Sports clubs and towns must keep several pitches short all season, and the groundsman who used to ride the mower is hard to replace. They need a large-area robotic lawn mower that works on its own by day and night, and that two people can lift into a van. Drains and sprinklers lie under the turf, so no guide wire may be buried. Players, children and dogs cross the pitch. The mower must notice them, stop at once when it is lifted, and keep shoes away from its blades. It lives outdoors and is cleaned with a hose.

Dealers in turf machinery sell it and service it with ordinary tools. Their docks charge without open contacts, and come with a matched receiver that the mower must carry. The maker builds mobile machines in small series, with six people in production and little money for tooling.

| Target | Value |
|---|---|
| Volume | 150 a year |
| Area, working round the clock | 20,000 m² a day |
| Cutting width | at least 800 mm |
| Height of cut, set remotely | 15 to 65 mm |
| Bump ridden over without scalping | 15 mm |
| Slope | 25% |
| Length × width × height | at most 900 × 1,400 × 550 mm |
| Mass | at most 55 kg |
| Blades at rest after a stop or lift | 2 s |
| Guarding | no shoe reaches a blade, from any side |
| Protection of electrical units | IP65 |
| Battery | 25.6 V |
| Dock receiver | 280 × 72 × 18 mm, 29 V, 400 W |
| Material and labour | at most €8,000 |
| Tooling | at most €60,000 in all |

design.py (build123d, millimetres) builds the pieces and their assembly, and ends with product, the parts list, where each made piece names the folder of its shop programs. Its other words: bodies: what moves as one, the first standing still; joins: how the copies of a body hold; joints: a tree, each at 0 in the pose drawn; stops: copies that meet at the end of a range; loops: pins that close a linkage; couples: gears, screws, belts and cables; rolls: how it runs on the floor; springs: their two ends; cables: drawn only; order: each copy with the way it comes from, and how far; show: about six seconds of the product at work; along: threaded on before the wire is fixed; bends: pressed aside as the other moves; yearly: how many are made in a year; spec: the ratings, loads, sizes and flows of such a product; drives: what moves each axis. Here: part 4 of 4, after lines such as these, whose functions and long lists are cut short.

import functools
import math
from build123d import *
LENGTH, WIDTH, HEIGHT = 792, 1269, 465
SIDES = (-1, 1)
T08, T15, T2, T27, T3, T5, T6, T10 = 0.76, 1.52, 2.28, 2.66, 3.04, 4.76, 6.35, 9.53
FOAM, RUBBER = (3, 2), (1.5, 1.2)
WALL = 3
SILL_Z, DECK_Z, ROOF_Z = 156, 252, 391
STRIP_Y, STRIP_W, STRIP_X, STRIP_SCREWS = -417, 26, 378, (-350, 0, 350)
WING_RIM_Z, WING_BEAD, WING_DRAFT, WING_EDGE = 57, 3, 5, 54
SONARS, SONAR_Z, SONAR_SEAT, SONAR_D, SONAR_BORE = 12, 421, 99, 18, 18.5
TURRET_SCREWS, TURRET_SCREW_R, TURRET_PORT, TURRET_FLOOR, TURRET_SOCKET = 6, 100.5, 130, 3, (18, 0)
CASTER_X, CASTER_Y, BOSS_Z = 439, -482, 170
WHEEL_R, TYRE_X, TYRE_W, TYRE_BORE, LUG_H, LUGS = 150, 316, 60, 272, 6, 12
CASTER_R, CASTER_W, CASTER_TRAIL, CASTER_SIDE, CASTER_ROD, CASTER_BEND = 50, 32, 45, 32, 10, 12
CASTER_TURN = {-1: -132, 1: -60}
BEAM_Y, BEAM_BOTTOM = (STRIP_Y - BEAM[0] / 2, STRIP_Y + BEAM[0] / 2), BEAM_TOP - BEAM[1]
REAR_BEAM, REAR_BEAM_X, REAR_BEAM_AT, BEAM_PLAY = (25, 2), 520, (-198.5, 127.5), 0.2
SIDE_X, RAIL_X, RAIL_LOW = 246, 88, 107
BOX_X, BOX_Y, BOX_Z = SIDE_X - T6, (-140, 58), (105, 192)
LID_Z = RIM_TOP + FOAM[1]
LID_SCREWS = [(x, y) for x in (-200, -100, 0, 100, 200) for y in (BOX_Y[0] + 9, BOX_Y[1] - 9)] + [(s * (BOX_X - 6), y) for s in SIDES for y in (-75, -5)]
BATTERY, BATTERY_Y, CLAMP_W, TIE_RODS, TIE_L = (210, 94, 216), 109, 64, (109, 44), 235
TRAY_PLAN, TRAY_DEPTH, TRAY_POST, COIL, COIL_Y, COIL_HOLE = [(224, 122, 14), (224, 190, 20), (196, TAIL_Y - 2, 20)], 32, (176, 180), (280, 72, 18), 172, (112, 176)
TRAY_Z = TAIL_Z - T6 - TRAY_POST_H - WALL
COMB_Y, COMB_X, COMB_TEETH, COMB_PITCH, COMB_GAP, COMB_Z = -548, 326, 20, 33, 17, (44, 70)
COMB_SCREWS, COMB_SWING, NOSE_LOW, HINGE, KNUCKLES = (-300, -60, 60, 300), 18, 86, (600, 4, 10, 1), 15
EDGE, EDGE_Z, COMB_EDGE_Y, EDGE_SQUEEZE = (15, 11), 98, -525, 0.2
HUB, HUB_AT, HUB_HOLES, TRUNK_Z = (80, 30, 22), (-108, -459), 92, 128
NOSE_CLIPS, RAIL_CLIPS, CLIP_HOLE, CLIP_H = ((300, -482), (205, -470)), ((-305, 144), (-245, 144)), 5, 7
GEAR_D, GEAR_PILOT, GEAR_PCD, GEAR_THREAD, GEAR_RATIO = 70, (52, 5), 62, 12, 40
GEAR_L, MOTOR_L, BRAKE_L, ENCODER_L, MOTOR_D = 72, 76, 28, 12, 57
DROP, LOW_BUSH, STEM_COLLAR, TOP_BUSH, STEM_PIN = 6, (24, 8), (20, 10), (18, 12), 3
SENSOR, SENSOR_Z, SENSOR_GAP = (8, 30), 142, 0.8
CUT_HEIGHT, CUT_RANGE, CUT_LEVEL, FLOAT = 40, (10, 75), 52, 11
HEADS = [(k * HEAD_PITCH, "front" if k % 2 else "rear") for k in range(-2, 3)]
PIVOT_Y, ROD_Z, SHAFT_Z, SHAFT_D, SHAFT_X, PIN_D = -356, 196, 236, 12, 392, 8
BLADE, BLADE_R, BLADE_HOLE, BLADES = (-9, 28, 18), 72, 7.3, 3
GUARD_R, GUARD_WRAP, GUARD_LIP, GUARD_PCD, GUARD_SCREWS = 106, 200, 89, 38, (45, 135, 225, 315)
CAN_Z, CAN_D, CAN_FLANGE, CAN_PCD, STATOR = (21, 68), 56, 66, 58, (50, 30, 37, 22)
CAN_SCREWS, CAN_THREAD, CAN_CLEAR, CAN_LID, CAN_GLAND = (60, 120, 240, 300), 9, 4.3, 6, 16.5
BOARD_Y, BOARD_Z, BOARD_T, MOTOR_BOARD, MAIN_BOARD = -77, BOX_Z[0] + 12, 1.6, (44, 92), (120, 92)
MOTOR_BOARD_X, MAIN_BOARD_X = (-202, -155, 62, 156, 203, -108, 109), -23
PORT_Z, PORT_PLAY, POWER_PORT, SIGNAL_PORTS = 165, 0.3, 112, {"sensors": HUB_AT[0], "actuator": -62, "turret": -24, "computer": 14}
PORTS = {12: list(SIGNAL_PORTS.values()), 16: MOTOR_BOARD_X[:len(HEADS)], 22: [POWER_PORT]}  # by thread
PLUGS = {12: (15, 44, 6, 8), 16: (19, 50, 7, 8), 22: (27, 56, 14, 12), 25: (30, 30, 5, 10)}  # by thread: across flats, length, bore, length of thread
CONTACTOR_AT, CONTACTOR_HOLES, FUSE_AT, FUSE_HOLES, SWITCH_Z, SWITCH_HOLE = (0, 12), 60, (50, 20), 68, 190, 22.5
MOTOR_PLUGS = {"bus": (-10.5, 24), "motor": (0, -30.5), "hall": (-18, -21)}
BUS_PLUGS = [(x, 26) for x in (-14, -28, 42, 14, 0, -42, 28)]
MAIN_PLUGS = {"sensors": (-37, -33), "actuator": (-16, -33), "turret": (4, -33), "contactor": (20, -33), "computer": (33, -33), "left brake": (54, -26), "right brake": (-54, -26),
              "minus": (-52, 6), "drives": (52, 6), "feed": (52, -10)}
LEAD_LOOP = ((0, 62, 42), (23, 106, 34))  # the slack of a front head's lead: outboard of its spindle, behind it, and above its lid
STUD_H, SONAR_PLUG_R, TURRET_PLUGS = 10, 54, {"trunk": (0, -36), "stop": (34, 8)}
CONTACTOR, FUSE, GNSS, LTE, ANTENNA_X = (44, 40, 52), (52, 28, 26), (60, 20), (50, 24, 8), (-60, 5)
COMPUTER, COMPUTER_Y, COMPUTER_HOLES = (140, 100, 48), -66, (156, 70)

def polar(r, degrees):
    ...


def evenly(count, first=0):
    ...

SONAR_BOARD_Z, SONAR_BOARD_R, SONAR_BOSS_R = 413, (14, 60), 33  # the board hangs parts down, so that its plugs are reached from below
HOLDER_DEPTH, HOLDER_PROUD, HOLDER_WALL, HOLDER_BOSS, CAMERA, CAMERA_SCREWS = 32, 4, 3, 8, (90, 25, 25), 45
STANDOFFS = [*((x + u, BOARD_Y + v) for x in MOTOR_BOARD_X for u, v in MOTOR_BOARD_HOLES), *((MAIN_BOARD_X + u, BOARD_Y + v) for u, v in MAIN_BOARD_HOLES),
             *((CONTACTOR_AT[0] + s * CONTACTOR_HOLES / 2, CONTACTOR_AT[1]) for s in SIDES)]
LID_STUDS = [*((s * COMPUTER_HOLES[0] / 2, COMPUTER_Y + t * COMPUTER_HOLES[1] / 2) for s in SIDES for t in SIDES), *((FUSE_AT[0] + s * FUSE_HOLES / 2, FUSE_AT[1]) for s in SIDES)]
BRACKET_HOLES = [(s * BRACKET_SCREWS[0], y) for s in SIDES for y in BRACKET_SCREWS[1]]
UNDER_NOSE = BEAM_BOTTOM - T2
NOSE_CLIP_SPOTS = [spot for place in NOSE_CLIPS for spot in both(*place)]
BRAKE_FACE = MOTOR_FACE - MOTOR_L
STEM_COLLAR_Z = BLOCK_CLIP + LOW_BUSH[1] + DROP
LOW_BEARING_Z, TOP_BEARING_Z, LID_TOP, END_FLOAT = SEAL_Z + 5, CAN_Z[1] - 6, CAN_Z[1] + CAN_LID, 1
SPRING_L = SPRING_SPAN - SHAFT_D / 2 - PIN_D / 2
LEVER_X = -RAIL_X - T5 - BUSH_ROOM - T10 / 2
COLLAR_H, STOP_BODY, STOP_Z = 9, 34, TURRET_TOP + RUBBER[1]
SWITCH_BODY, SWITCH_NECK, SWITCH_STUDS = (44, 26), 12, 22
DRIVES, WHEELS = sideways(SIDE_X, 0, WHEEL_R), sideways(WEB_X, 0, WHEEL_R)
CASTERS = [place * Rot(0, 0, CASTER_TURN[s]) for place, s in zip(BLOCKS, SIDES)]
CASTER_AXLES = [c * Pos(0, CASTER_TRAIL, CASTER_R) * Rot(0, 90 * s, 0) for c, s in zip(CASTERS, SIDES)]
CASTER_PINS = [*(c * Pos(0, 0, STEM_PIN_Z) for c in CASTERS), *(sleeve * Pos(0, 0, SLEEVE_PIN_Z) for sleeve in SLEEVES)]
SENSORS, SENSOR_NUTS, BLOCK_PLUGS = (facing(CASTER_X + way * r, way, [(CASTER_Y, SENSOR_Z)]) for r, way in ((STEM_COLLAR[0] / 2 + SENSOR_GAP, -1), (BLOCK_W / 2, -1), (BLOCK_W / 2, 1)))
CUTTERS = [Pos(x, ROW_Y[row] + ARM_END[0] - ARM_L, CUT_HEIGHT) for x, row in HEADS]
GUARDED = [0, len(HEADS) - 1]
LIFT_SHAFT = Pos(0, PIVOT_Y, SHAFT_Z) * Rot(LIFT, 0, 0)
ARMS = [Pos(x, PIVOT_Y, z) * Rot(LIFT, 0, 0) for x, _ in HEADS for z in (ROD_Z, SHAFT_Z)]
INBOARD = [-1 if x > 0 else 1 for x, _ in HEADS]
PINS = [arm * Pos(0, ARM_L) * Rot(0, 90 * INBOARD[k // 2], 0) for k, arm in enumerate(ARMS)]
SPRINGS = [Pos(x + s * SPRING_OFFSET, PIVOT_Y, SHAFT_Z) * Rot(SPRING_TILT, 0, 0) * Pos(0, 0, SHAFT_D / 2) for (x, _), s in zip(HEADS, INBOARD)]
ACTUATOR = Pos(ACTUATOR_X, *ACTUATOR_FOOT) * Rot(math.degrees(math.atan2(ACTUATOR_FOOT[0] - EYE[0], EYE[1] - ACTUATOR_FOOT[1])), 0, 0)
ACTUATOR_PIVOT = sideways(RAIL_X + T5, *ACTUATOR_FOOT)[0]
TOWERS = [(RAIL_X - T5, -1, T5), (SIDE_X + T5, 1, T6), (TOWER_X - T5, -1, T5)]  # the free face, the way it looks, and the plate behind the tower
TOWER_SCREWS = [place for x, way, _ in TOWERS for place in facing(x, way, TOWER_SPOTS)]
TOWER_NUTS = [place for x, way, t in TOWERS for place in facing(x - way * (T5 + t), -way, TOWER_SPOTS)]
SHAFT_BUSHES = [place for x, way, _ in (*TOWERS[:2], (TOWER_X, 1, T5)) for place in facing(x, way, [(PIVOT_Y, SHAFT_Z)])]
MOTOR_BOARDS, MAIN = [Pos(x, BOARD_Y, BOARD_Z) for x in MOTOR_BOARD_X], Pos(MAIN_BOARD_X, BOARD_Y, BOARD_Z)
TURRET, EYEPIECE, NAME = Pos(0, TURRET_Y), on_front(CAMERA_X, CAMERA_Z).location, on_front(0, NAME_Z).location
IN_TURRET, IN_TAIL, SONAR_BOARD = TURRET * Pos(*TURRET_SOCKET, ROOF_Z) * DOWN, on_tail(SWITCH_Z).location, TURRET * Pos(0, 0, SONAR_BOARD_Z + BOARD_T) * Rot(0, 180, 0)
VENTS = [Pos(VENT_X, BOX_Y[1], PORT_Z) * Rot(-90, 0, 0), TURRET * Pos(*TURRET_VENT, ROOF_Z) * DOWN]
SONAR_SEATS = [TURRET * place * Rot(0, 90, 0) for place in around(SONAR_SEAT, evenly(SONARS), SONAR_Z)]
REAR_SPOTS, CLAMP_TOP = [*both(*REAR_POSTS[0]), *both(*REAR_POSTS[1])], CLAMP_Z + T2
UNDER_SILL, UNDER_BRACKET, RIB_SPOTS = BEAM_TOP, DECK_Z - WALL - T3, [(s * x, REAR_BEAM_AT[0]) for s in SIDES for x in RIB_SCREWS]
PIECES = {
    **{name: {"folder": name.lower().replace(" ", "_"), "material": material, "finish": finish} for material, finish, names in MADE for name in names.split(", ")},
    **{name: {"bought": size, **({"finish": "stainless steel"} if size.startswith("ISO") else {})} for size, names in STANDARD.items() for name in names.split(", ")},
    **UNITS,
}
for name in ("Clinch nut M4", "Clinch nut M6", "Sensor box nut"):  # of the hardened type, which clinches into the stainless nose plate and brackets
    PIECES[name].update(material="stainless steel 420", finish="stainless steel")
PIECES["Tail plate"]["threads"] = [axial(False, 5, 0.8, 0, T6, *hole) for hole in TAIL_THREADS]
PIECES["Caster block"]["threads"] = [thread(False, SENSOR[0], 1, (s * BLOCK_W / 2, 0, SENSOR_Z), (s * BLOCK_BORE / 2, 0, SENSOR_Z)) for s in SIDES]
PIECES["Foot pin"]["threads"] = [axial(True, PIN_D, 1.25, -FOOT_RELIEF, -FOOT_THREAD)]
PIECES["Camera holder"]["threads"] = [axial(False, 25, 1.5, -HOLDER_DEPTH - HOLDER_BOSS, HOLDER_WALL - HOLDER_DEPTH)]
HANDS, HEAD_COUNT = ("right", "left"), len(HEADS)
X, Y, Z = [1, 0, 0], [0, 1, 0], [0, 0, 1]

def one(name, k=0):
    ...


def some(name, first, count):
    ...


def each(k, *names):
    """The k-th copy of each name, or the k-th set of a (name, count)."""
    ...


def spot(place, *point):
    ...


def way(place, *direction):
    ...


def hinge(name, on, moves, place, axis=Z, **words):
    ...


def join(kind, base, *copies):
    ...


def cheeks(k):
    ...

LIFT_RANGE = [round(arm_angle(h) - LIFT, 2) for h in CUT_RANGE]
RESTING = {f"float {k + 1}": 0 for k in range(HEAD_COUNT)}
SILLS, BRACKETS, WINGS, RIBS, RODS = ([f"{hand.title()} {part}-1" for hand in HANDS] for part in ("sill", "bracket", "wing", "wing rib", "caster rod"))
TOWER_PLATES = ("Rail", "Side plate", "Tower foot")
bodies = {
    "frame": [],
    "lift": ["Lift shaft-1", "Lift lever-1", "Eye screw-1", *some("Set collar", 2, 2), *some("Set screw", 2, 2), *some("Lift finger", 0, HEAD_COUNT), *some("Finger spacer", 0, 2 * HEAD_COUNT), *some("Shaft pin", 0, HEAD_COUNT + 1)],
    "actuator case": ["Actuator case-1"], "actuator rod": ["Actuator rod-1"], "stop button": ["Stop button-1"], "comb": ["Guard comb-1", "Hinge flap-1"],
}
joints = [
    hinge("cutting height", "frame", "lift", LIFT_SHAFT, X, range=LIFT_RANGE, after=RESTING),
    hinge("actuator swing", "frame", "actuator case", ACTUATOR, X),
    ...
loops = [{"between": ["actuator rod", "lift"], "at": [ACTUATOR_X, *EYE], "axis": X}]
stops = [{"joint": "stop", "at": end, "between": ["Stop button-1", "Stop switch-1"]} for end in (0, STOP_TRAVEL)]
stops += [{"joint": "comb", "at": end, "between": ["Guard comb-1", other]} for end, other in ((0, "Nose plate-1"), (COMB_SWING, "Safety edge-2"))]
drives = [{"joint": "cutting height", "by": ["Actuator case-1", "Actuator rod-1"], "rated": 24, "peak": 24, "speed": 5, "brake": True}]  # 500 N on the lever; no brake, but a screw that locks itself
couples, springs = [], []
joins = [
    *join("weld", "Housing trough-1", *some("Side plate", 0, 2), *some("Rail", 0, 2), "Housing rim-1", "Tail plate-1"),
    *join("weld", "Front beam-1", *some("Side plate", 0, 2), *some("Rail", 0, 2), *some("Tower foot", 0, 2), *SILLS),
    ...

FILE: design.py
for k, hand in enumerate(HANDS):
    wheel, rotor, fork, roller = (f"{hand} {part}" for part in ("wheel", "rotor", "caster", "caster wheel"))
    bodies[wheel] = each(k, "Gear output", "Axle", ("Wheel bearing inner", 2), "Inner spacer", "Axle circlip", "Wheel web", "Wheel band", "Tyre", "Wheel disc", "Wheel cap", ("Wheel washer", 4), ("Wheel screw", 4))
    bodies[rotor] = each(k, "Drive rotor")
    bodies[fork] = [RODS[k], one("Caster pin", k + 2), *each(k, "Caster pin", "Stem collar", "Caster sleeve", ("Caster bearing inner", 2), "Sleeve circlip")]
    bodies[roller] = each(k, "Caster wheel", ("Caster bearing outer", 2))
    joints += [
        hinge(wheel, "frame", wheel, DRIVES[k], X), hinge(rotor, "frame", rotor, DRIVES[k], X),
        {"name": fork, "type": "turn-slide", "on": "frame", "moves": fork, "at": spot(CASTERS[k], 0, 0, STEM_COLLAR_Z), "axis": Z, "range": {"slide": [-DROP, 0]}, "holds_by": "load"},
        hinge(roller, fork, roller, CASTER_AXLES[k], way(CASTERS[k], *X)),
    ]
    stops += [{"joint": f"{fork}.slide", "at": end, "between": each(k, "Stem collar", other)} for end, other in ((0, "Stem bush"), (-DROP, "Caster bush"))]
    couples.append({"follows": rotor, "drive": wheel, "ratio": GEAR_RATIO, "between": each(k, "Drive rotor", "Gear output"), "unit": True})
    drives.append({"joint": wheel, "by": each(k, "Drive stator", "Drive rotor"), "rated": 14, "peak": 30, "speed": 450, "brake": True})
    joins += [
        *join("weld", one("Side plate", k), "Housing rim-1", "Tail plate-1", SILLS[k]), *join("weld", one("Guard band", k), *each(k, "Guard hood", "Toe guard")),
        *(pair for n, plate in enumerate(TOWER_PLATES) for pair in join("press", one(plate, k), *each(2 * n + k, ("Tower nut", 2)))),
        *(pair for n in range(k, 2 * len(TOWERS), 2) for pair in join("press", one("Tower", n), one("Shaft bush", n))),
        *join("glue", WINGS[k], RIBS[k], one("Rim edge", k)), *join("press", RIBS[k], *each(k, ("Rib insert", 2))),
        *join("press", SILLS[k], *each(k, "Clinch nut M4", "Clinch nut M5", "Clinch nut M6")),
        *join("press", BRACKETS[k], *each(k + 2, "Clinch nut M4", "Clinch nut M6"), one("Clinch nut M6", k + 4)),
        *join("press", one("Axle housing", k), *each(k, ("Wheel bearing outer", 2), "Axle seal")), *join("snap", one("Axle housing", k), one("Housing circlip", k)),
        *join("press", one("Axle", k), *each(k, ("Wheel bearing inner", 2))), *join("snap", one("Axle", k), one("Axle circlip", k)),
        *join("weld", one("Wheel band", k), one("Wheel web", k)), *join("glue", one("Wheel band", k), one("Tyre", k)),
        *join("press", one("Caster block", k), one("Stem bush", k)), *join("snap", one("Caster block", k), one("Block circlip", k)),
        *join("press", RODS[k], one("Caster pin", k), one("Caster pin", k + 2)), *join("press", one("Caster wheel", k), *each(k, ("Caster bearing outer", 2))),
        *join("snap", one("Caster sleeve", k), one("Sleeve circlip", k)),
    ]
for k, place in enumerate(CUTTERS):
    head, spindle, skid, lower, upper = (f"{part} {k + 1}" for part in ("head", "spindle", "skid", "lower arm", "upper arm"))
    bodies[head] = [*cheeks(k), *each(k, "Motor can", "Spindle seal", "Spindle bearing outer", "Small bearing outer", "Preload washer", "Cutter stator", "Can lid", "Can O-ring", "Can gland", ("Can screw", 4),
                                      ("Arm pin", 2), ("Pin clip", 4), "Float spring")]
    if k in GUARDED:
        bodies[head] += each(GUARDED.index(k), "Guard hood", "Guard band", "Toe guard", ("Guard screw", len(GUARD_SCREWS)))
    bodies[spindle] = each(k, "Spindle", "Spindle bearing inner", "Small bearing inner", "Cutter rotor", "Disc hub", "Hub pin", "Cutting disc", ("Blade nut", BLADES), ("Disc screw", BLADES), ("Blade screw", BLADES),
                           "Skid shim", ("Skid bearing inner", 2), "Skid washer", "Spindle screw")
    bodies[skid] = each(k, ("Skid bearing outer", 2), "Skid hub", "Skid plate", ("Skid screw", 3))
    for n, arm in enumerate((lower, upper), 2 * k):
        bodies[arm] = each(n, "Arm", ("Pivot bush", 2), ("Pin bush", 2))
        joins += join("press", one("Arm", n), *bodies[arm][1:])
    joints += [
        hinge(f"float {k + 1}", "lift", upper, ARMS[2 * k + 1], X, range=[0, FLOAT]), hinge(head, upper, head, PINS[2 * k + 1], X), hinge(lower, "frame", lower, ARMS[2 * k], X),
        hinge(spindle, head, spindle, place), hinge(skid, spindle, skid, place),
    ]
    for n, angle in enumerate(evenly(BLADES), BLADES * k):
        bodies[f"blade {n + 1}"] = [one("Blade", n)]
        joints.append(hinge(f"blade {n + 1}", spindle, f"blade {n + 1}", place * Pos(polar(BLADE_R, angle))))
    loops.append({"between": [lower, head], "at": spot(PINS[2 * k]), "axis": X})
    stops += [{"joint": f"float {k + 1}", "at": end, "between": [one("Arm", 2 * k + 1), one("Lift finger", k)]} for end in (0, FLOAT)]
    springs.append({"copy": one("Float spring", k), "from": ["lift", spot(SPRINGS[k])], "to": [head, spot(SPRINGS[k], 0, 0, SPRING_L)]})
    drives.append({"joint": spindle, "by": each(k, "Cutter stator", "Cutter rotor"), "rated": 0.16, "peak": 0.45, "speed": 18000, "brake": False})
    joins += [
        *join("press", one("Motor can", k), one("Spindle seal", k)), *join("glue", one("Motor can", k), *each(k, "Cutter stator", "Spindle bearing outer")),  # the upper bearing floats in the lid
        *join("press", one("Spindle", k), *each(k, "Spindle bearing inner", "Small bearing inner", "Hub pin")),
        *join("glue", one("Spindle", k), *each(k, "Cutter rotor", "Spindle screw")),  # the screw with threadlocker, since the spindle reverses
        *join("press", one("Cutting disc", k), *each(k, ("Blade nut", BLADES))),
        *join("glue", one("Skid hub", k), *each(k, ("Skid bearing outer", 2))),  # retaining compound: the skid hangs by this seat
    ]


# ---------------------------------------------------------------- order of assembly

TOP, BELOW, AHEAD, BEHIND = Z, [0, 0, -1], [0, -1, 0], Y


def step(copies, side=None, travel=None):
    return {"put": copies if isinstance(copies, list) else [copies], **({"from": side, "travel": travel} if side else {})}


def aside(name, *steps):
    return {"group": name, "steps": list(steps)}


def flipped(side):
    return [-v for v in side]


def drive_steps(k):
    out, rings = way(DRIVES[k], *Z), [each(n, "Wheel bearing outer", "Wheel bearing inner") for n in (2 * k, 2 * k + 1)]
    return [
        {"put": each(k, "Gear case", "Gear output", "Drive stator", "Drive rotor", "Drive brake", "Drive encoder"), "path": [[-48 * out[0], 0, 0], [0, 0, 120]]},
        aside(f"hub {k}", step(one("Axle housing", k)), step(rings[0], out, 70), step(each(k, "Outer spacer", "Inner spacer"), out, 60), step(rings[1], out, 40), step(one("Housing circlip", k), out, 20),
              step(one("Axle seal", k), out, 20), step(one("Axle", k), out, 80), step(one("Axle circlip", k), flipped(out), 20), step(one("Flange O-ring", k), flipped(out), 10)),
        step(f"@hub {k}", out, 60), step(each(k, ("Drive washer", 4)), out, 10), step(each(k, ("Drive screw", 4)), out, 40),
    ]


def wheel_steps(k):
    out = way(DRIVES[k], *Z)
    return [
        aside(f"wheel {k}", step(one("Wheel web", k)), step(one("Wheel band", k), out, 70), step(one("Tyre", k), out, 70)), step(f"@wheel {k}", out, 100),
        *(step(each(k, part), out, 40) for part in ("Wheel disc", "Wheel cap", ("Wheel washer", 4), ("Wheel screw", 4))),
    ]


def caster_steps(k):
    out, inboard = way(CASTER_AXLES[k], *Z), way(SENSORS[k], *Z)
    rings = [each(n, "Caster bearing outer", "Caster bearing inner") for n in (2 * k, 2 * k + 1)]
    pin = lambda n: step(one("Caster pin", n), way(CASTER_PINS[n], *AHEAD), 30)
    return [
        aside(f"roller {k}", step(one("Caster wheel", k)), step(rings[0], out, 20), step(rings[1], flipped(out), 20), step(one("Caster sleeve", k), out, 40), step(one("Sleeve circlip", k), flipped(out), 20)),
        aside(f"block {k}", step(one("Caster block", k)), step(one("Stem bush", k), BELOW, 50)),
        aside(f"caster {k}", step(RODS[k]), step(f"@roller {k}", out, 50), pin(k + 2), *(step(one(part, k), TOP, 45) for part in ("Block circlip", "Caster bush", "Stem collar")), pin(k),
              step(f"@block {k}", TOP, 50), step(one("Block plug", k), flipped(inboard), 15), step(one("Lift sensor", k), inboard, 15), step(one("Sensor nut", k), inboard, 30)),
        step(f"@caster {k}", AHEAD, 60), step(each(k, ("Block screw", 2)), BEHIND, 50),
    ]


def deck_steps():
    """The lift is threaded on its two shafts on the bench, from the middle outward, and is lowered into the frame as one."""
    front, middle, ends = way(LIFT_SHAFT, *AHEAD), HEAD_COUNT // 2, [[s, 0, 0] for s in SIDES]
    slide = lambda what, k, x: step(what, ends[k], SHAFT_X + 30 - abs(x))
    arm = lambda n: [step(one("Arm", n)), *(step(each(2 * n + k, "Pivot bush", "Pin bush"), ends[k], 10) for k in (0, 1))]
    upper = lambda h, k: [slide(f"@upper arm {h}", k, HEADS[h][0]), step(one("Shaft pin", h), front, 40)]
    lower = lambda h, k: slide(f"@lower arm {h}", k, HEADS[h][0])
    tower = lambda n, k: slide(f"@tower {2 * n + k}", k, TOWERS[n][0])
    return [
        *(aside(f"lower arm {h}", *arm(2 * h)) for h in range(HEAD_COUNT)),
        *(aside(f"upper arm {h}", *arm(2 * h + 1), step(one("Lift finger", h), front, 70), step(each(h, ("Finger spacer", 2)), front, 30)) for h in range(HEAD_COUNT)),
        *(aside(f"tower {n}", step(one("Tower", n)), step(one("Shaft bush", n), way(place, *Z), 10)) for n, place in enumerate(SHAFT_BUSHES)),
        aside("deck", step("Lift shaft-1"), *upper(middle, 1), slide("Set collar-3", 0, RAIL_X), slide("Set collar-4", 1, RAIL_X), tower(0, 0), step("Pivot rod-1", ends[0], 2 * SHAFT_X),
              step("Set collar-1", X, SHAFT_X + RAIL_X), lower(middle, 1), slide("Set collar-2", 1, RAIL_X), tower(0, 1), slide("Lift lever-1", 0, LEVER_X), step(one("Shaft pin", HEAD_COUNT), front, 40),
              *(s for k in (0, 1) for n in (1, 2) for h in [middle + SIDES[k] * n] for s in (*upper(h, k), lower(h, k), tower(n, k))),
              step(some("Set screw", 0, 2), AHEAD, 20), step(some("Set screw", 2, 2), front, 20)),
        step("@deck", TOP, 150),
        *(step(each(n, (part, 2)), way(TOWER_SCREWS[2 * n], *Z), 30) for n in range(2 * len(TOWERS)) for part in ("Tower washer", "Tower screw")),
    ]


def head_steps(k):
    rings = lambda name, n: each(n, f"{name} bearing outer", f"{name} bearing inner")
    guard = [s for n in range(len(GUARDED)) if GUARDED[n] == k for s in (step(f"@guard {n}", BELOW, 30), step(each(n, ("Guard screw", len(GUARD_SCREWS))), BELOW, 20))]
    blades = [{"put": [one("Blade", BLADES * k + n)], "path": [[*(round(v, 2) for v in polar(-16, angle)), 0], [0, 0, -20]]} for n, angle in enumerate(evenly(BLADES))]
    return [
        aside(f"rotor {k}", step(one("Spindle", k)), step(one("Cutter rotor", k), TOP, 40), step(rings("Small", k), TOP, 20), step(rings("Spindle", k), BELOW, 50)),
        aside(f"lid {k}", step(one("Can lid", k)), step(one("Can O-ring", k), BELOW, 10), step(one("Can gland", k), TOP, 20)),
        aside(f"disc {k}", step(one("Cutting disc", k)), step(each(k, ("Blade nut", BLADES)), TOP, 10)),
        aside(f"skid {k}", step(one("Skid hub", k)), step(rings("Skid", 2 * k), TOP, 20), step(rings("Skid", 2 * k + 1), TOP, 20)),
        aside(f"head {k}", step(one("Motor can", k)), step(one("Spindle seal", k), TOP, 60), step(one("Cutter stator", k), TOP, 50), step(f"@rotor {k}", TOP, 80), step(one("Preload washer", k), TOP, 10),
              step(f"@lid {k}", TOP, 20), step(cheeks(k), TOP, 40), step(each(k, ("Can screw", 4)), TOP, 30), *guard,
              step(one("Disc hub", k), BELOW, 30), step(one("Hub pin", k), AHEAD, 40), step(f"@disc {k}", BELOW, 20), step(each(k, ("Disc screw", BLADES)), BELOW, 20),
              *blades, step(each(k, ("Blade screw", BLADES)), BELOW, 20), step(one("Skid shim", k), BELOW, 20), step(f"@skid {k}", BELOW, 20), step(one("Skid washer", k), BELOW, 20),
              step(one("Spindle screw", k), BELOW, 20), step(one("Skid plate", k), BELOW, 20), step(each(k, ("Skid screw", 3)), BELOW, 20)),
        step(f"@head {k}", BELOW, 260), step(each(k, ("Arm pin", 2)), [INBOARD[k], 0, 0], 70), step(each(k, ("Pin clip", 4)), flipped(way(PINS[2 * k], *X)), 15),
    ]


def nutted(name, piece, nuts, side=BELOW):
    return aside(name, step(piece), step(nuts, side, 10))


def plate_steps(n, k, side):
    """A plate that takes a tower, with its two nuts."""
    name = f"{TOWER_PLATES[n].lower()} {k}"
    return [nutted(name, one(TOWER_PLATES[n], k), each(2 * n + k, ("Tower nut", 2)), way(TOWER_NUTS[4 * n + 2 * k], *Z)), step(f"@{name}", side, 30)]


def port_steps(side, washers, sockets, nuts):
    return [step(washers, side, 10), step(sockets, side, 20), step(nuts, flipped(side), 20)]


def vent_steps(k):
    n = len(PORTS[12]) + 1 + k
    return port_steps(way(VENTS[k], *Z), one("Gland washer", n), one("Vent", k), one("Gland nut", n))


OUT, TAIL_OUT = way(EYEPIECE, *Z), way(IN_TAIL, *Z)
order = [
    step("Housing trough-1"), step(some("Standoff", 0, len(STANDOFFS)), BELOW, 20), *plate_steps(1, 0, flipped(X)), *plate_steps(1, 1, X), step("Housing rim-1", TOP, 30),
    *plate_steps(0, 0, AHEAD), *plate_steps(0, 1, AHEAD), step("Tail plate-1", BEHIND, 80),
    aside("beam", step("Front beam-1"), step(some("Rivet nut", 0, len(STRIP_SCREWS)), TOP, 20), step(some("Rivet nut", len(STRIP_SCREWS), len(COMB_SCREWS)), BELOW, 20)), step("@beam", AHEAD, 30),
    *plate_steps(2, 0, BEHIND), *plate_steps(2, 1, BEHIND), step("Rear beam-1", X, 2 * REAR_BEAM_X),
    *(s for k in (0, 1) for s in (nutted(f"sill {k}", SILLS[k], each(k, "Clinch nut M4", "Clinch nut M5", "Clinch nut M6")), step(f"@sill {k}", TOP, 120))),
    step("Grommet-1", AHEAD, 20), step("Grommet-2", BEHIND, 20), step("Tail grommet-1", TOP, 20), step(some("Rail clip", 0, len(RAIL_CLIPS)), flipped(X), 15), *vent_steps(0),
    step(some("Motor board", 0, len(MOTOR_BOARDS)), TOP, 100), step("Main board-1", TOP, 100), step(some("Board screw", 0, len(STANDOFFS) - 2), TOP, 100),
    *drive_steps(0), *drive_steps(1), step("Contactor-1", TOP, 100), step(some("Board screw", len(STANDOFFS) - 2, 2), TOP, 100),
    *port_steps(AHEAD, *(some(name, 0, len(PORTS[12])) for name in ("Gland washer", "Socket", "Gland nut"))),
    *port_steps(AHEAD, *(some(name, 0, len(PORTS[16])) for name in ("Motor socket washer", "Motor socket", "Motor socket nut"))), *port_steps(AHEAD, "Switch washer-3", "Power socket-1", "Panel nut-3"),
    *wheel_steps(0), *wheel_steps(1), *caster_steps(0), *caster_steps(1), *deck_steps(),
    *(aside(f"guard {k}", step(one("Guard hood", k)), step(one("Guard band", k), BELOW, 20), step(one("Toe guard", k), BELOW, 20)) for k in (0, 1)),
    *(s for k in range(HEAD_COUNT) for s in head_steps(k)),
    step(some("Float spring", 0, HEAD_COUNT), way(SPRINGS[0], *AHEAD), 60),
    step("Foot pin-1", flipped(X), 30), step("Foot nut-1", X, 20), {"put": ["Actuator case-1", "Actuator rod-1"], "path": [[-20, 0, 0], [0, 0, 60]]},
    step("Foot clip-1", flipped(way(ACTUATOR_PIVOT, *X)), 15), step("Eye screw-1", flipped(X), 50),
    step("Lid gasket-1", TOP, 20), step(some("Stop sleeve", 0, len(LID_SCREWS)), TOP, 10),
    aside("lid", step("Housing lid-1"), step(some("Lid stud", 0, len(LID_STUDS)), BELOW, 20)),
    {"put": ["@lid"], "path": [[0, 0, 12], [0, 20, 60]]}, step(some("Lid washer", 0, len(LID_SCREWS)), TOP, 10), step(some("Lid screw", 0, len(LID_SCREWS)), TOP, 20),
    step(["Computer-1", "Fuse-1"], TOP, 60), step(some("Stud nut", 0, len(LID_STUDS)), TOP, 20),
    step(some("Tray post", 0, 2), BELOW, 20), aside("tray", step("Coil tray-1"), step("Charging coil-1", TOP, 40)), step("@tray", BELOW, 40), step(some("Underside screw", 0, 2), BELOW, 20),
    step("Battery-1", TOP, 100), step(some("Tie rod", 0, 4), TOP, 20), step("Battery pad-1", TOP, 20), step("Battery clamp-1", TOP, 30), step(some("Tie nut", 0, 4), TOP, 20), step(["Satellite antenna-1", "Radio antenna-1"], TOP, 20),
    *(s for k in (0, 1) for s in (nutted(f"bracket {k}", BRACKETS[k], [*each(k + 2, "Clinch nut M4", "Clinch nut M6"), one("Clinch nut M6", k + 4)]), step(f"@bracket {k}", TOP, 60))),
    step(some("Tail screw", 0, len(BRACKET_HOLES)), TOP, 20),
    aside("nose", step("Nose plate-1"), step([*some("Clinch nut M6", 6, 2), *some("Sensor box nut", 0, 2)], BELOW, 10), step(["Hinge leaf-1", "Hinge flap-1"], BELOW, 30), step("Guard comb-1", BELOW, 30),
          step("Safety edge-1", AHEAD, 20), step("Safety edge-2", X, 2 * COMB_X), step(some("Post collar", 0, 2), TOP, 20), step(some("Collar screw", 0, 2), BELOW, 20),
          step("Sensor box-1", TOP, 20), step(some("Sensor box screw", 0, 2), TOP, 20), step(some("Nose clip", 0, len(NOSE_CLIP_SPOTS)), TOP, 15)),
    step("@nose", AHEAD, 150), step(some("Underside screw", 2, len(COMB_SCREWS)), BELOW, 20),
    aside("tail", step("Tail cover-1"), step("Main switch-1", flipped(TAIL_OUT), 40), step("Switch washer-1", TAIL_OUT, 40), step("Panel nut-1", TAIL_OUT, 40)),
    step("@tail", TOP, 260), step(some("Tail cap", 0, 2), TOP, 20), step(some("Tail cap screw", 0, 2), TOP, 20),
    step([*some("Post spacer", 0, 2), *some("Wing spacer", 0, 2)], TOP, 20),
    *(s for k in (0, 1) for s in (nutted(f"rib {k}", RIBS[k], each(k, ("Rib insert", 2))), aside(f"wing {k}", step(WINGS[k]), step(f"@rib {k}", BELOW, 120), step(one("Rim edge", k), BELOW, 20)), step(f"@wing {k}", TOP, 140))),
    step(some("Wing washer", 0, 2), TOP, 20), step(some("Wing screw", 0, 2), TOP, 40), step(some("Rib screw", 0, len(RIB_SPOTS)), BELOW, 50), step(some("Corner cap", 0, 2), TOP, 20), step(some("Cover screw", 3, 2), TOP, 30),
    step(some("Bow spacer", 0, 2), TOP, 40), step("Apron-1", TOP, 100),
    step([*some("Inner post", 0, 2), *some("Outer post", 0, 2)], TOP, 40), step([*some("Front handle", 0, 2), "Bow handle-1"], TOP, 40),
    step([*some("Inner handle screw", 0, 2), *some("Outer handle screw", 0, 2), *some("Bow screw", 0, 2)], TOP, 90),
    aside("eye", step("Camera holder-1"), step("Camera-1", OUT, 40), step(some("Camera washer", 0, 2), flipped(OUT), 20), step(some("Camera screw", 0, 2), flipped(OUT), 20), step("Camera gland-1", flipped(OUT), 20), step("Camera window-1", OUT, 20)),
    aside("turret", step("Turret-1"), *(step(one("Sonar", k), way(seat, *Z), 30) for k, seat in enumerate(SONAR_SEATS)), step("Switch washer-2", TOP, 10), step(["Stop switch-1", "Stop button-1"], TOP, 50),
          step("Panel nut-2", BELOW, 50), step("Sonar board-1", BELOW, 20), step(some("Tapping screw", 0, 3), BELOW, 20)),
    aside("dish", step("Turret base-1"), *port_steps(BELOW, *each(len(PORTS[12]), "Gland washer", "Socket", "Gland nut")), *vent_steps(1), step("Turret gasket-1", BELOW, 10), step("Turret seal-1", TOP, 10)),
    aside("bezel", step("Camera bezel-1"), step(some("Bezel insert", 0, 4), flipped(OUT), 10)),
    aside("shell", step("Shell-1"), step("Nameplate-1", OUT, 20), step(some("Nameplate screw", 0, 4), OUT, 20), step(some("Nameplate nut", 0, 4), flipped(OUT), 20),
          step("@eye", flipped(OUT), 40), step("@bezel", OUT, 20), step(some("Bezel screw", 0, 4), flipped(OUT), 20),
          step("@dish", TOP, 40), step("@turret", TOP, 20), step(some("Turret screw", 0, TURRET_SCREWS), BELOW, 40)),
    step("@shell", TOP, 260), step(some("Shell screw", 0, 4), TOP, 20), step("Foot strip-1", TOP, 20), step(some("Cover screw", 0, 3), TOP, 30),
    step(some("Rear post", 0, 4), TOP, 40), step(some("Rear handle", 0, 2), TOP, 40), step(some("Rear handle screw", 0, 4), TOP, 90),
]


# ---------------------------------------------------------------- electrics
# Battery rail, 25.6 V, 70 A: battery, fuse, main switch in the tail, power socket, contactor; 10 mm2 cores. Rated, the mower draws 29 A; all peaks together come to 66 A.
# Charging, 29 V, 14 A: the receiver feeds the battery's own fused socket, so that nothing behind the main switch is live on the dock.
# Drive rail, 25.6 V, 64 A peak: from the contactor to the main board, which fuses each branch (cutters 10 A, wheels 15 A, brakes and lift 4 A). The main board charges the rail
#   through 50 ohms before the contactor closes, and measures it, so that a welded contact is found. Seven bus cables (4 x 1.5 mm2, two to a pole) lead to the motor boards.
# Logic rail, 25.6 V, fused 3 A, taken off ahead of the contactor: computer (0.8 A), lift sensors, the main board's 5 V and 3.3 V, and by the bus cables each motor board's 12 V and 3.3 V.
# Cutter motors, 2.5 A and 7 A peak, with Hall sensors: motor boards 1 to 5, one cable each from the can's gland to a 16 A socket in the housing; behind it the five Hall cores go to their own plug.
# Wheel motors, 6 A and 13 A peak, and their encoders: motor boards 6 and 7. Their spring brakes, 0.4 A each: two outputs of the main board.
# Lift actuator, 2 A, with potentiometer: the main board's H bridge.
# Stop button, by way of the sonar board and the turret cable: one NC contact drops the contactor and the wheels' brakes. The other drops the RUN line of the bus, on which each
#   motor board, still fed by the logic rail, shorts its windings: the discs stand in about 1.1 s. The main board pulls RUN down too, on lift, tilt or contact.
# Two lift sensors and four contact edges (lip, comb and each wing): through the sensor box and one cable to six inputs of the main board. Its accelerometer and the wheels' currents
#   tell of a knock elsewhere. The covers are rigid, so camera and sonars bring the mower down to a creep before it touches anything.
# Sonars: the sonar board, on 5 V and CAN from the turret cable. Camera and antennas plug into the computer, which is on CAN.
# Every cable enters the housing by a keyed socket in its front wall; none passes the lid.

def lead(d, *stops, finish="black rubber"):
    """A cable through stops (point, direction) on the frame, or (body, point, direction)."""
    return {"d": d, "finish": finish, "through": [["frame" if len(s) == 2 else s[0], [round(v, 2) for v in s[-2]], list(s[-1])] for s in stops]}


def plug(board, place):
    return spot(board, *place, BOARD_T)


def over(a, b, z, bend):
    """Up from a, across at the height z, and down to b."""
    run = Vector(b[0] - a[0], b[1] - a[1])
    along, reach = run.normalized(), min(bend, run.length / 2)
    tops = [Vector(a[0], a[1], z) + along * reach, Vector(b[0], b[1], z) - along * reach][:1 + (run.length > 2 * bend + 5)]
    return [(a, TOP), *((tuple(top), tuple(along)) for top in tops), (b, BELOW)]


def into_housing(x, end, thread=12, from_above=True):
    y = BOX_Y[0] - PLUGS[thread][1] - 3
    return [((x, y - 30, PORT_Z + 30), BELOW)][:from_above] + [((x, y, PORT_Z), BEHIND), ((x, BOX_Y[0] + 9, PORT_Z), BEHIND), (end, BELOW)]


def main(name):
    return plug(MAIN, MAIN_PLUGS[name])


def stud(name):
    return spot(MAIN, *MAIN_PLUGS[name], BOARD_T + STUD_H)


cables = []
for k, (place, x, (head_x, row)) in enumerate(zip(CUTTERS, MOTOR_BOARD_X, HEADS)):
    head, side = f"head {k + 1}", math.copysign(1, x - head_x)
    stops_on_head = [(head, spot(place, 0, CAN_GLAND, z), TOP) for z in (STATOR[2] + STATOR[3], LID_TOP + 22)]
    if row == "rear":
        stops_on_head += [(head, spot(place, 0, CAN_GLAND, 150), TOP), (head, spot(place, side * 30, CAN_GLAND, 180), [side, 0, 0])]
    else:
        stops_on_head += [(head, spot(place, 0, CAN_GLAND + 22, LID_TOP + 44), BEHIND), *((head, spot(place, -side * out, y, LID_TOP + z), BEHIND) for out, y, z in LEAD_LOOP)]
    cables.append(lead(5, *stops_on_head, *into_housing(x, plug(MOTOR_BOARDS[k], MOTOR_PLUGS["motor"]), 16, from_above=row == "rear")))
    cables.append(lead(2.5, ((x, BOX_Y[0] + PLUGS[16][3] - RUBBER[1], PORT_Z), BEHIND), (plug(MOTOR_BOARDS[k], MOTOR_PLUGS["hall"]), BELOW), finish="grey rubber"))
for board, x, place in zip(MOTOR_BOARDS, MOTOR_BOARD_X, BUS_PLUGS):
    cables.append(lead(6, *over(plug(MAIN, place), plug(board, MOTOR_PLUGS["bus"]), BOARD_Z + 20 + abs(x - MAIN_BOARD_X - place[0]) / 5, 25)))

for k, (s, hand) in enumerate(zip(SIDES, HANDS)):
    board, front = MOTOR_BOARDS[HEAD_COUNT + k], lambda z, r: (s * (SIDE_X + z), -r, WHEEL_R)
    cables += [
        lead(5, (front(BRAKE_FACE + 30, MOTOR_D / 2), AHEAD), (front(BRAKE_FACE + 22, 75), AHEAD), (plug(board, MOTOR_PLUGS["motor"]), BELOW), finish="orange rubber"),
        lead(3, (front(BRAKE_FACE - BRAKE_L - 6, 19), AHEAD), (front(BRAKE_FACE - 6, 80), [s * 0.6, -0.8, 0]), (plug(board, MOTOR_PLUGS["hall"]), BELOW), finish="grey rubber"),
        lead(3, (front(BRAKE_FACE - 18, 26), AHEAD), (front(BRAKE_FACE - 22, 60), AHEAD), (main(f"{hand} brake"), BELOW)),
    ]
for seat, angle in zip(SONAR_SEATS, evenly(SONARS)):
    inward, ring = way(seat, *BELOW), lambda r, z: spot(TURRET, *polar(SONAR_PLUG_R + r, angle), SONAR_BOARD_Z + z)
    cables.append(lead(2.5, (spot(seat, 0, 0, -22), inward), (ring(15.2, 0), BELOW), (ring(15.2, -9), BELOW), (ring(7.6, -16.6), inward), (ring(0, -9), TOP), (ring(0, 0), TOP)))
for k, s in enumerate(SIDES):
    inward, box_end = [-s, 0, 0], lambda y: ((HUB_AT[0] + s * HUB[0] / 2, HUB_AT[1] + y, BEAM_BOTTOM + 12), [-s, 0, 0])
    clipped = lambda dy, dz: [((s * x, y + dy, BEAM_BOTTOM + CLIP_H + dz), inward) for x, y in NOSE_CLIPS]
    edge_end = [((-COMB_X + 6, COMB_Y - 7, EDGE_Z), [-1, 0, 0]), ((-COMB_X - 9, COMB_Y + 8, EDGE_Z + 6), [0, 0.85, 0.5])] if s < 0 else [((COMB_X - 6, COMB_EDGE_Y, UNDER_NOSE - 4), X), ((COMB_X + 12, COMB_EDGE_Y + 2, 116), TOP)]
    cables += [
        lead(3, (spot(SENSORS[k], 0, 0, SENSOR[1]), inward), *clipped(1.8, 1.5), box_end(8)),
        lead(3, ((s * 550, -489.7, WING_RIM_Z - 2.5), [-0.73 * s, 0.68, 0]), ((s * 548, -468, 85), TOP), ((s * 515, -468, 127), [-0.8 * s, -0.4, 0.45]), ((s * CASTER_X, CASTER_Y - 27, 134), inward), *clipped(0, -2), box_end(0)),
        lead(3, *edge_end, ((s * 312, -511, 123), [-0.93 * s, 0.37, 0]), clipped(-1.8, 1.5)[1], box_end(-8)),
    ]

POST_Y, TERMINAL_Z, FUSE_IN, FUSE_OUT = BATTERY_Y - BATTERY[1] / 2, 280, *((FUSE_AT[0] + 16 * s, FUSE_AT[1], LID_Z + T3 + FUSE[2]) for s in SIDES)
CONTACTOR_TOP, SWITCH_STUD = BOARD_Z + CONTACTOR[2], [spot(IN_TAIL, -5, s * SWITCH_STUDS / 2, -WALL - SWITCH_BODY[1] - 4) for s in SIDES]
COMPUTER_Z, COMPUTER_FRONT, COMPUTER_BACK = LID_Z + T3 + 22, COMPUTER_Y - COMPUTER[1] / 2, COMPUTER_Y + COMPUTER[1] / 2
RED = "#b3261e rubber"


def through_power_socket(s):
    x, y = POWER_PORT + 3.4 * s, BOX_Y[0] - PLUGS[22][1] - 3
    return [((x, y, PORT_Z + 50), AHEAD), ((x, y - 25, PORT_Z + 25), BELOW), ((x, y, PORT_Z), BEHIND), ((x, BOX_Y[0] + 14, PORT_Z), BEHIND)]


def past_battery(z):
    """From the main switch, forward between the tie rods and the bracket."""
    return [((85, 168, z), X), ((119.5, 138, z), AHEAD), ((119.5, 62, z), AHEAD)]


def terminal(x, y=0):
    return x, CONTACTOR_AT[1] + y, CONTACTOR_TOP


cables += [
    lead(6.5, ((FUSE_IN[0], POST_Y, TERMINAL_Z), AHEAD), (FUSE_IN, BELOW), finish=RED),
    # The two leads of the main switch lie in loops, so that the tail cover can be lifted far enough to undo them.
    lead(6.5, (SWITCH_STUD[1], X), *past_battery(228), ((160, -50, 226), [0.6, -0.8, 0]), ((125, -85, 238), flipped(X)), ((96, -30, 256), BEHIND), (FUSE_OUT, BELOW), finish=RED),
    lead(6.5, (SWITCH_STUD[0], X), *past_battery(214), ((165, -15, 214), [0.9, -0.4, 0]), ((225, -55, 216), AHEAD), ((170, -105, 216), flipped(X)), *through_power_socket(1),
         ((60, -62, 180), [-0.7, 0.7, 0]), ((32, CONTACTOR_AT[1] - 10, 190), [-0.7, 0.7, 0]), (terminal(14, 10), BELOW), finish=RED),
    lead(6.5, ((90, POST_Y, TERMINAL_Z + 10), AHEAD), ((105, -90, 270), [0, -0.95, -0.3]), *through_power_socket(-1), ((60, -92, 182), flipped(X)), ((-45, -74, 178), flipped(X)), (stud("minus"), BELOW)),
    lead(6.5, *over(terminal(14, -10), stud("feed"), CONTACTOR_TOP + 21, 22), finish=RED),
    lead(6.5, *over(terminal(-14), stud("drives"), CONTACTOR_TOP + 21, 22), finish=RED),
    lead(3, *over(terminal(0, -14), main("contactor"), CONTACTOR_TOP + 12, 12)),
    lead(5.5, ((*COIL_HOLE, TRAY_Z + WALL + COIL[2]), TOP), ((*COIL_HOLE, 170), TOP), ((COIL_HOLE[0] - 17, COIL_HOLE[1] + 8, 220), TOP), ((80, BATTERY_Y + BATTERY[1] / 2, 242), AHEAD)),
    lead(5, ((HUB_AT[0], HUB_AT[1] + HUB[1] / 2, TRUNK_Z), BEHIND), ((HUB_AT[0], BEAM_Y[1] + 6, TRUNK_Z), BEHIND), ((HUB_AT[0], -345, 143), BEHIND), *(((-RAIL_X - T5 - CLIP_H, y, z), BEHIND) for y, z in RAIL_CLIPS),
         *into_housing(SIGNAL_PORTS["sensors"], main("sensors"), from_above=False)),
    lead(5, ("actuator case", spot(ACTUATOR, 0, 17, 64), way(ACTUATOR, *Y)), ("actuator case", spot(ACTUATOR, 25, 45, 64), X), *into_housing(SIGNAL_PORTS["actuator"], main("actuator"))),
    lead(5, ((SIGNAL_PORTS["computer"], COMPUTER_FRONT, COMPUTER_Z), AHEAD), ((SIGNAL_PORTS["computer"], BOX_Y[0] - 47, COMPUTER_Z), AHEAD), *into_housing(SIGNAL_PORTS["computer"], main("computer"))),
    lead(2.5, (spot(TURRET, 0, 0, STOP_Z - STOP_BODY), BELOW), (spot(TURRET, -17, 4, ROOF_Z + 5.5), flipped(X)), (plug(SONAR_BOARD, TURRET_PLUGS["stop"]), TOP), finish="yellow rubber"),
    lead(3, (plug(SONAR_BOARD, TURRET_PLUGS["trunk"]), BELOW), (spot(TURRET, 18, -40, ROOF_Z + 6), X), (spot(TURRET, 44, -8, ROOF_Z + 8), BEHIND), (spot(TURRET, 28, 6, ROOF_Z + 14), [-0.9, -0.4, 0]),
         (spot(IN_TURRET, 0, 0, -6), BELOW), finish="grey rubber"),  # seven cores, long enough to plug in before the turret is set down
    # The cables of turret and camera hang in loops, so that the shell can be lifted far enough to unplug them.
    lead(4.5, (spot(IN_TURRET, 0, 0, -6), BELOW), (spot(IN_TURRET, 0, 0, PLUGS[12][1] + 3), BELOW), ((45, -165, 315), [0.2, -0.95, 0]), ((-20, -235, 335), flipped(X)), ((-110, -180, 325), BEHIND),
         ((-55, -150, 295), [0.9, -0.3, -0.3]), *into_housing(SIGNAL_PORTS["turret"], main("turret"))),
    lead(4.5, *((spot(EYEPIECE, 0, 0, z - HOLDER_DEPTH), flipped(OUT)) for z in (HOLDER_WALL, -HOLDER_BOSS - PLUGS[25][1] - 2)), ((195, -230, 325), [0.3, 0.95, 0]), ((145, -165, 315), flipped(X)), ((65, -175, 262), BELOW),
         ((50, COMPUTER_FRONT, COMPUTER_Z), BEHIND)),
    *(lead(3, ((x, BATTERY_Y - depth / 2, CLAMP_TOP + 4), AHEAD), ((x, 30, CLAMP_TOP - 30), BELOW), ((x, COMPUTER_BACK, COMPUTER_Z), AHEAD)) for x, depth in zip(ANTENNA_X, (GNSS[0], LTE[1]))),
]


def scene(height, roll, turns, seconds, **moves):
    casters = {name: value for hand, s in zip(HANDS, SIDES) for name, value in ((f"{hand} caster.turn", -CASTER_TURN[s]), (f"{hand} caster wheel", round(math.degrees(roll / CASTER_R))))}
    discs = {f"spindle {k + 1}": 360 * turns for k in range(HEAD_COUNT)}
    return {"move": {"cutting height": height, "roll": roll, **RESTING, **casters, **discs, **moves}, "seconds": seconds, "steady": roll > 0}


product = {
    "name": "Robotic mower",
    "yearly": 150,
    "pieces": PIECES,
    "bodies": bodies,
    "joins": joins,
    "joints": joints,
    "stops": stops,
    "loops": loops,
    "couples": couples,
    "springs": springs,
    "bends": [["Safety edge-2", "Guard comb-1"]],
    "drives": drives,
    "rolls": {"along": AHEAD, "wheels": [[f"{hand} wheel", one("Tyre", k)] for k, hand in enumerate(HANDS)]},
    "cables": cables,
    "order": order,
    "show": [scene(LIFT_RANGE[1], 0, 0, 1), scene(LIFT_RANGE[0], 0, 2, 1.5), scene(0, 300, 5, 1), scene(0, 600, 8, 1, **{"float 2": FLOAT}), scene(0, 1000, 12, 1.5)],
    "spec": {"size": [WIDTH, LENGTH, HEIGHT], "grams": 48000, "volts": 25.6, "ip": 65},  # IP65 holds for the housing, the turret, the motors and the sealed units; the covers are open below
}
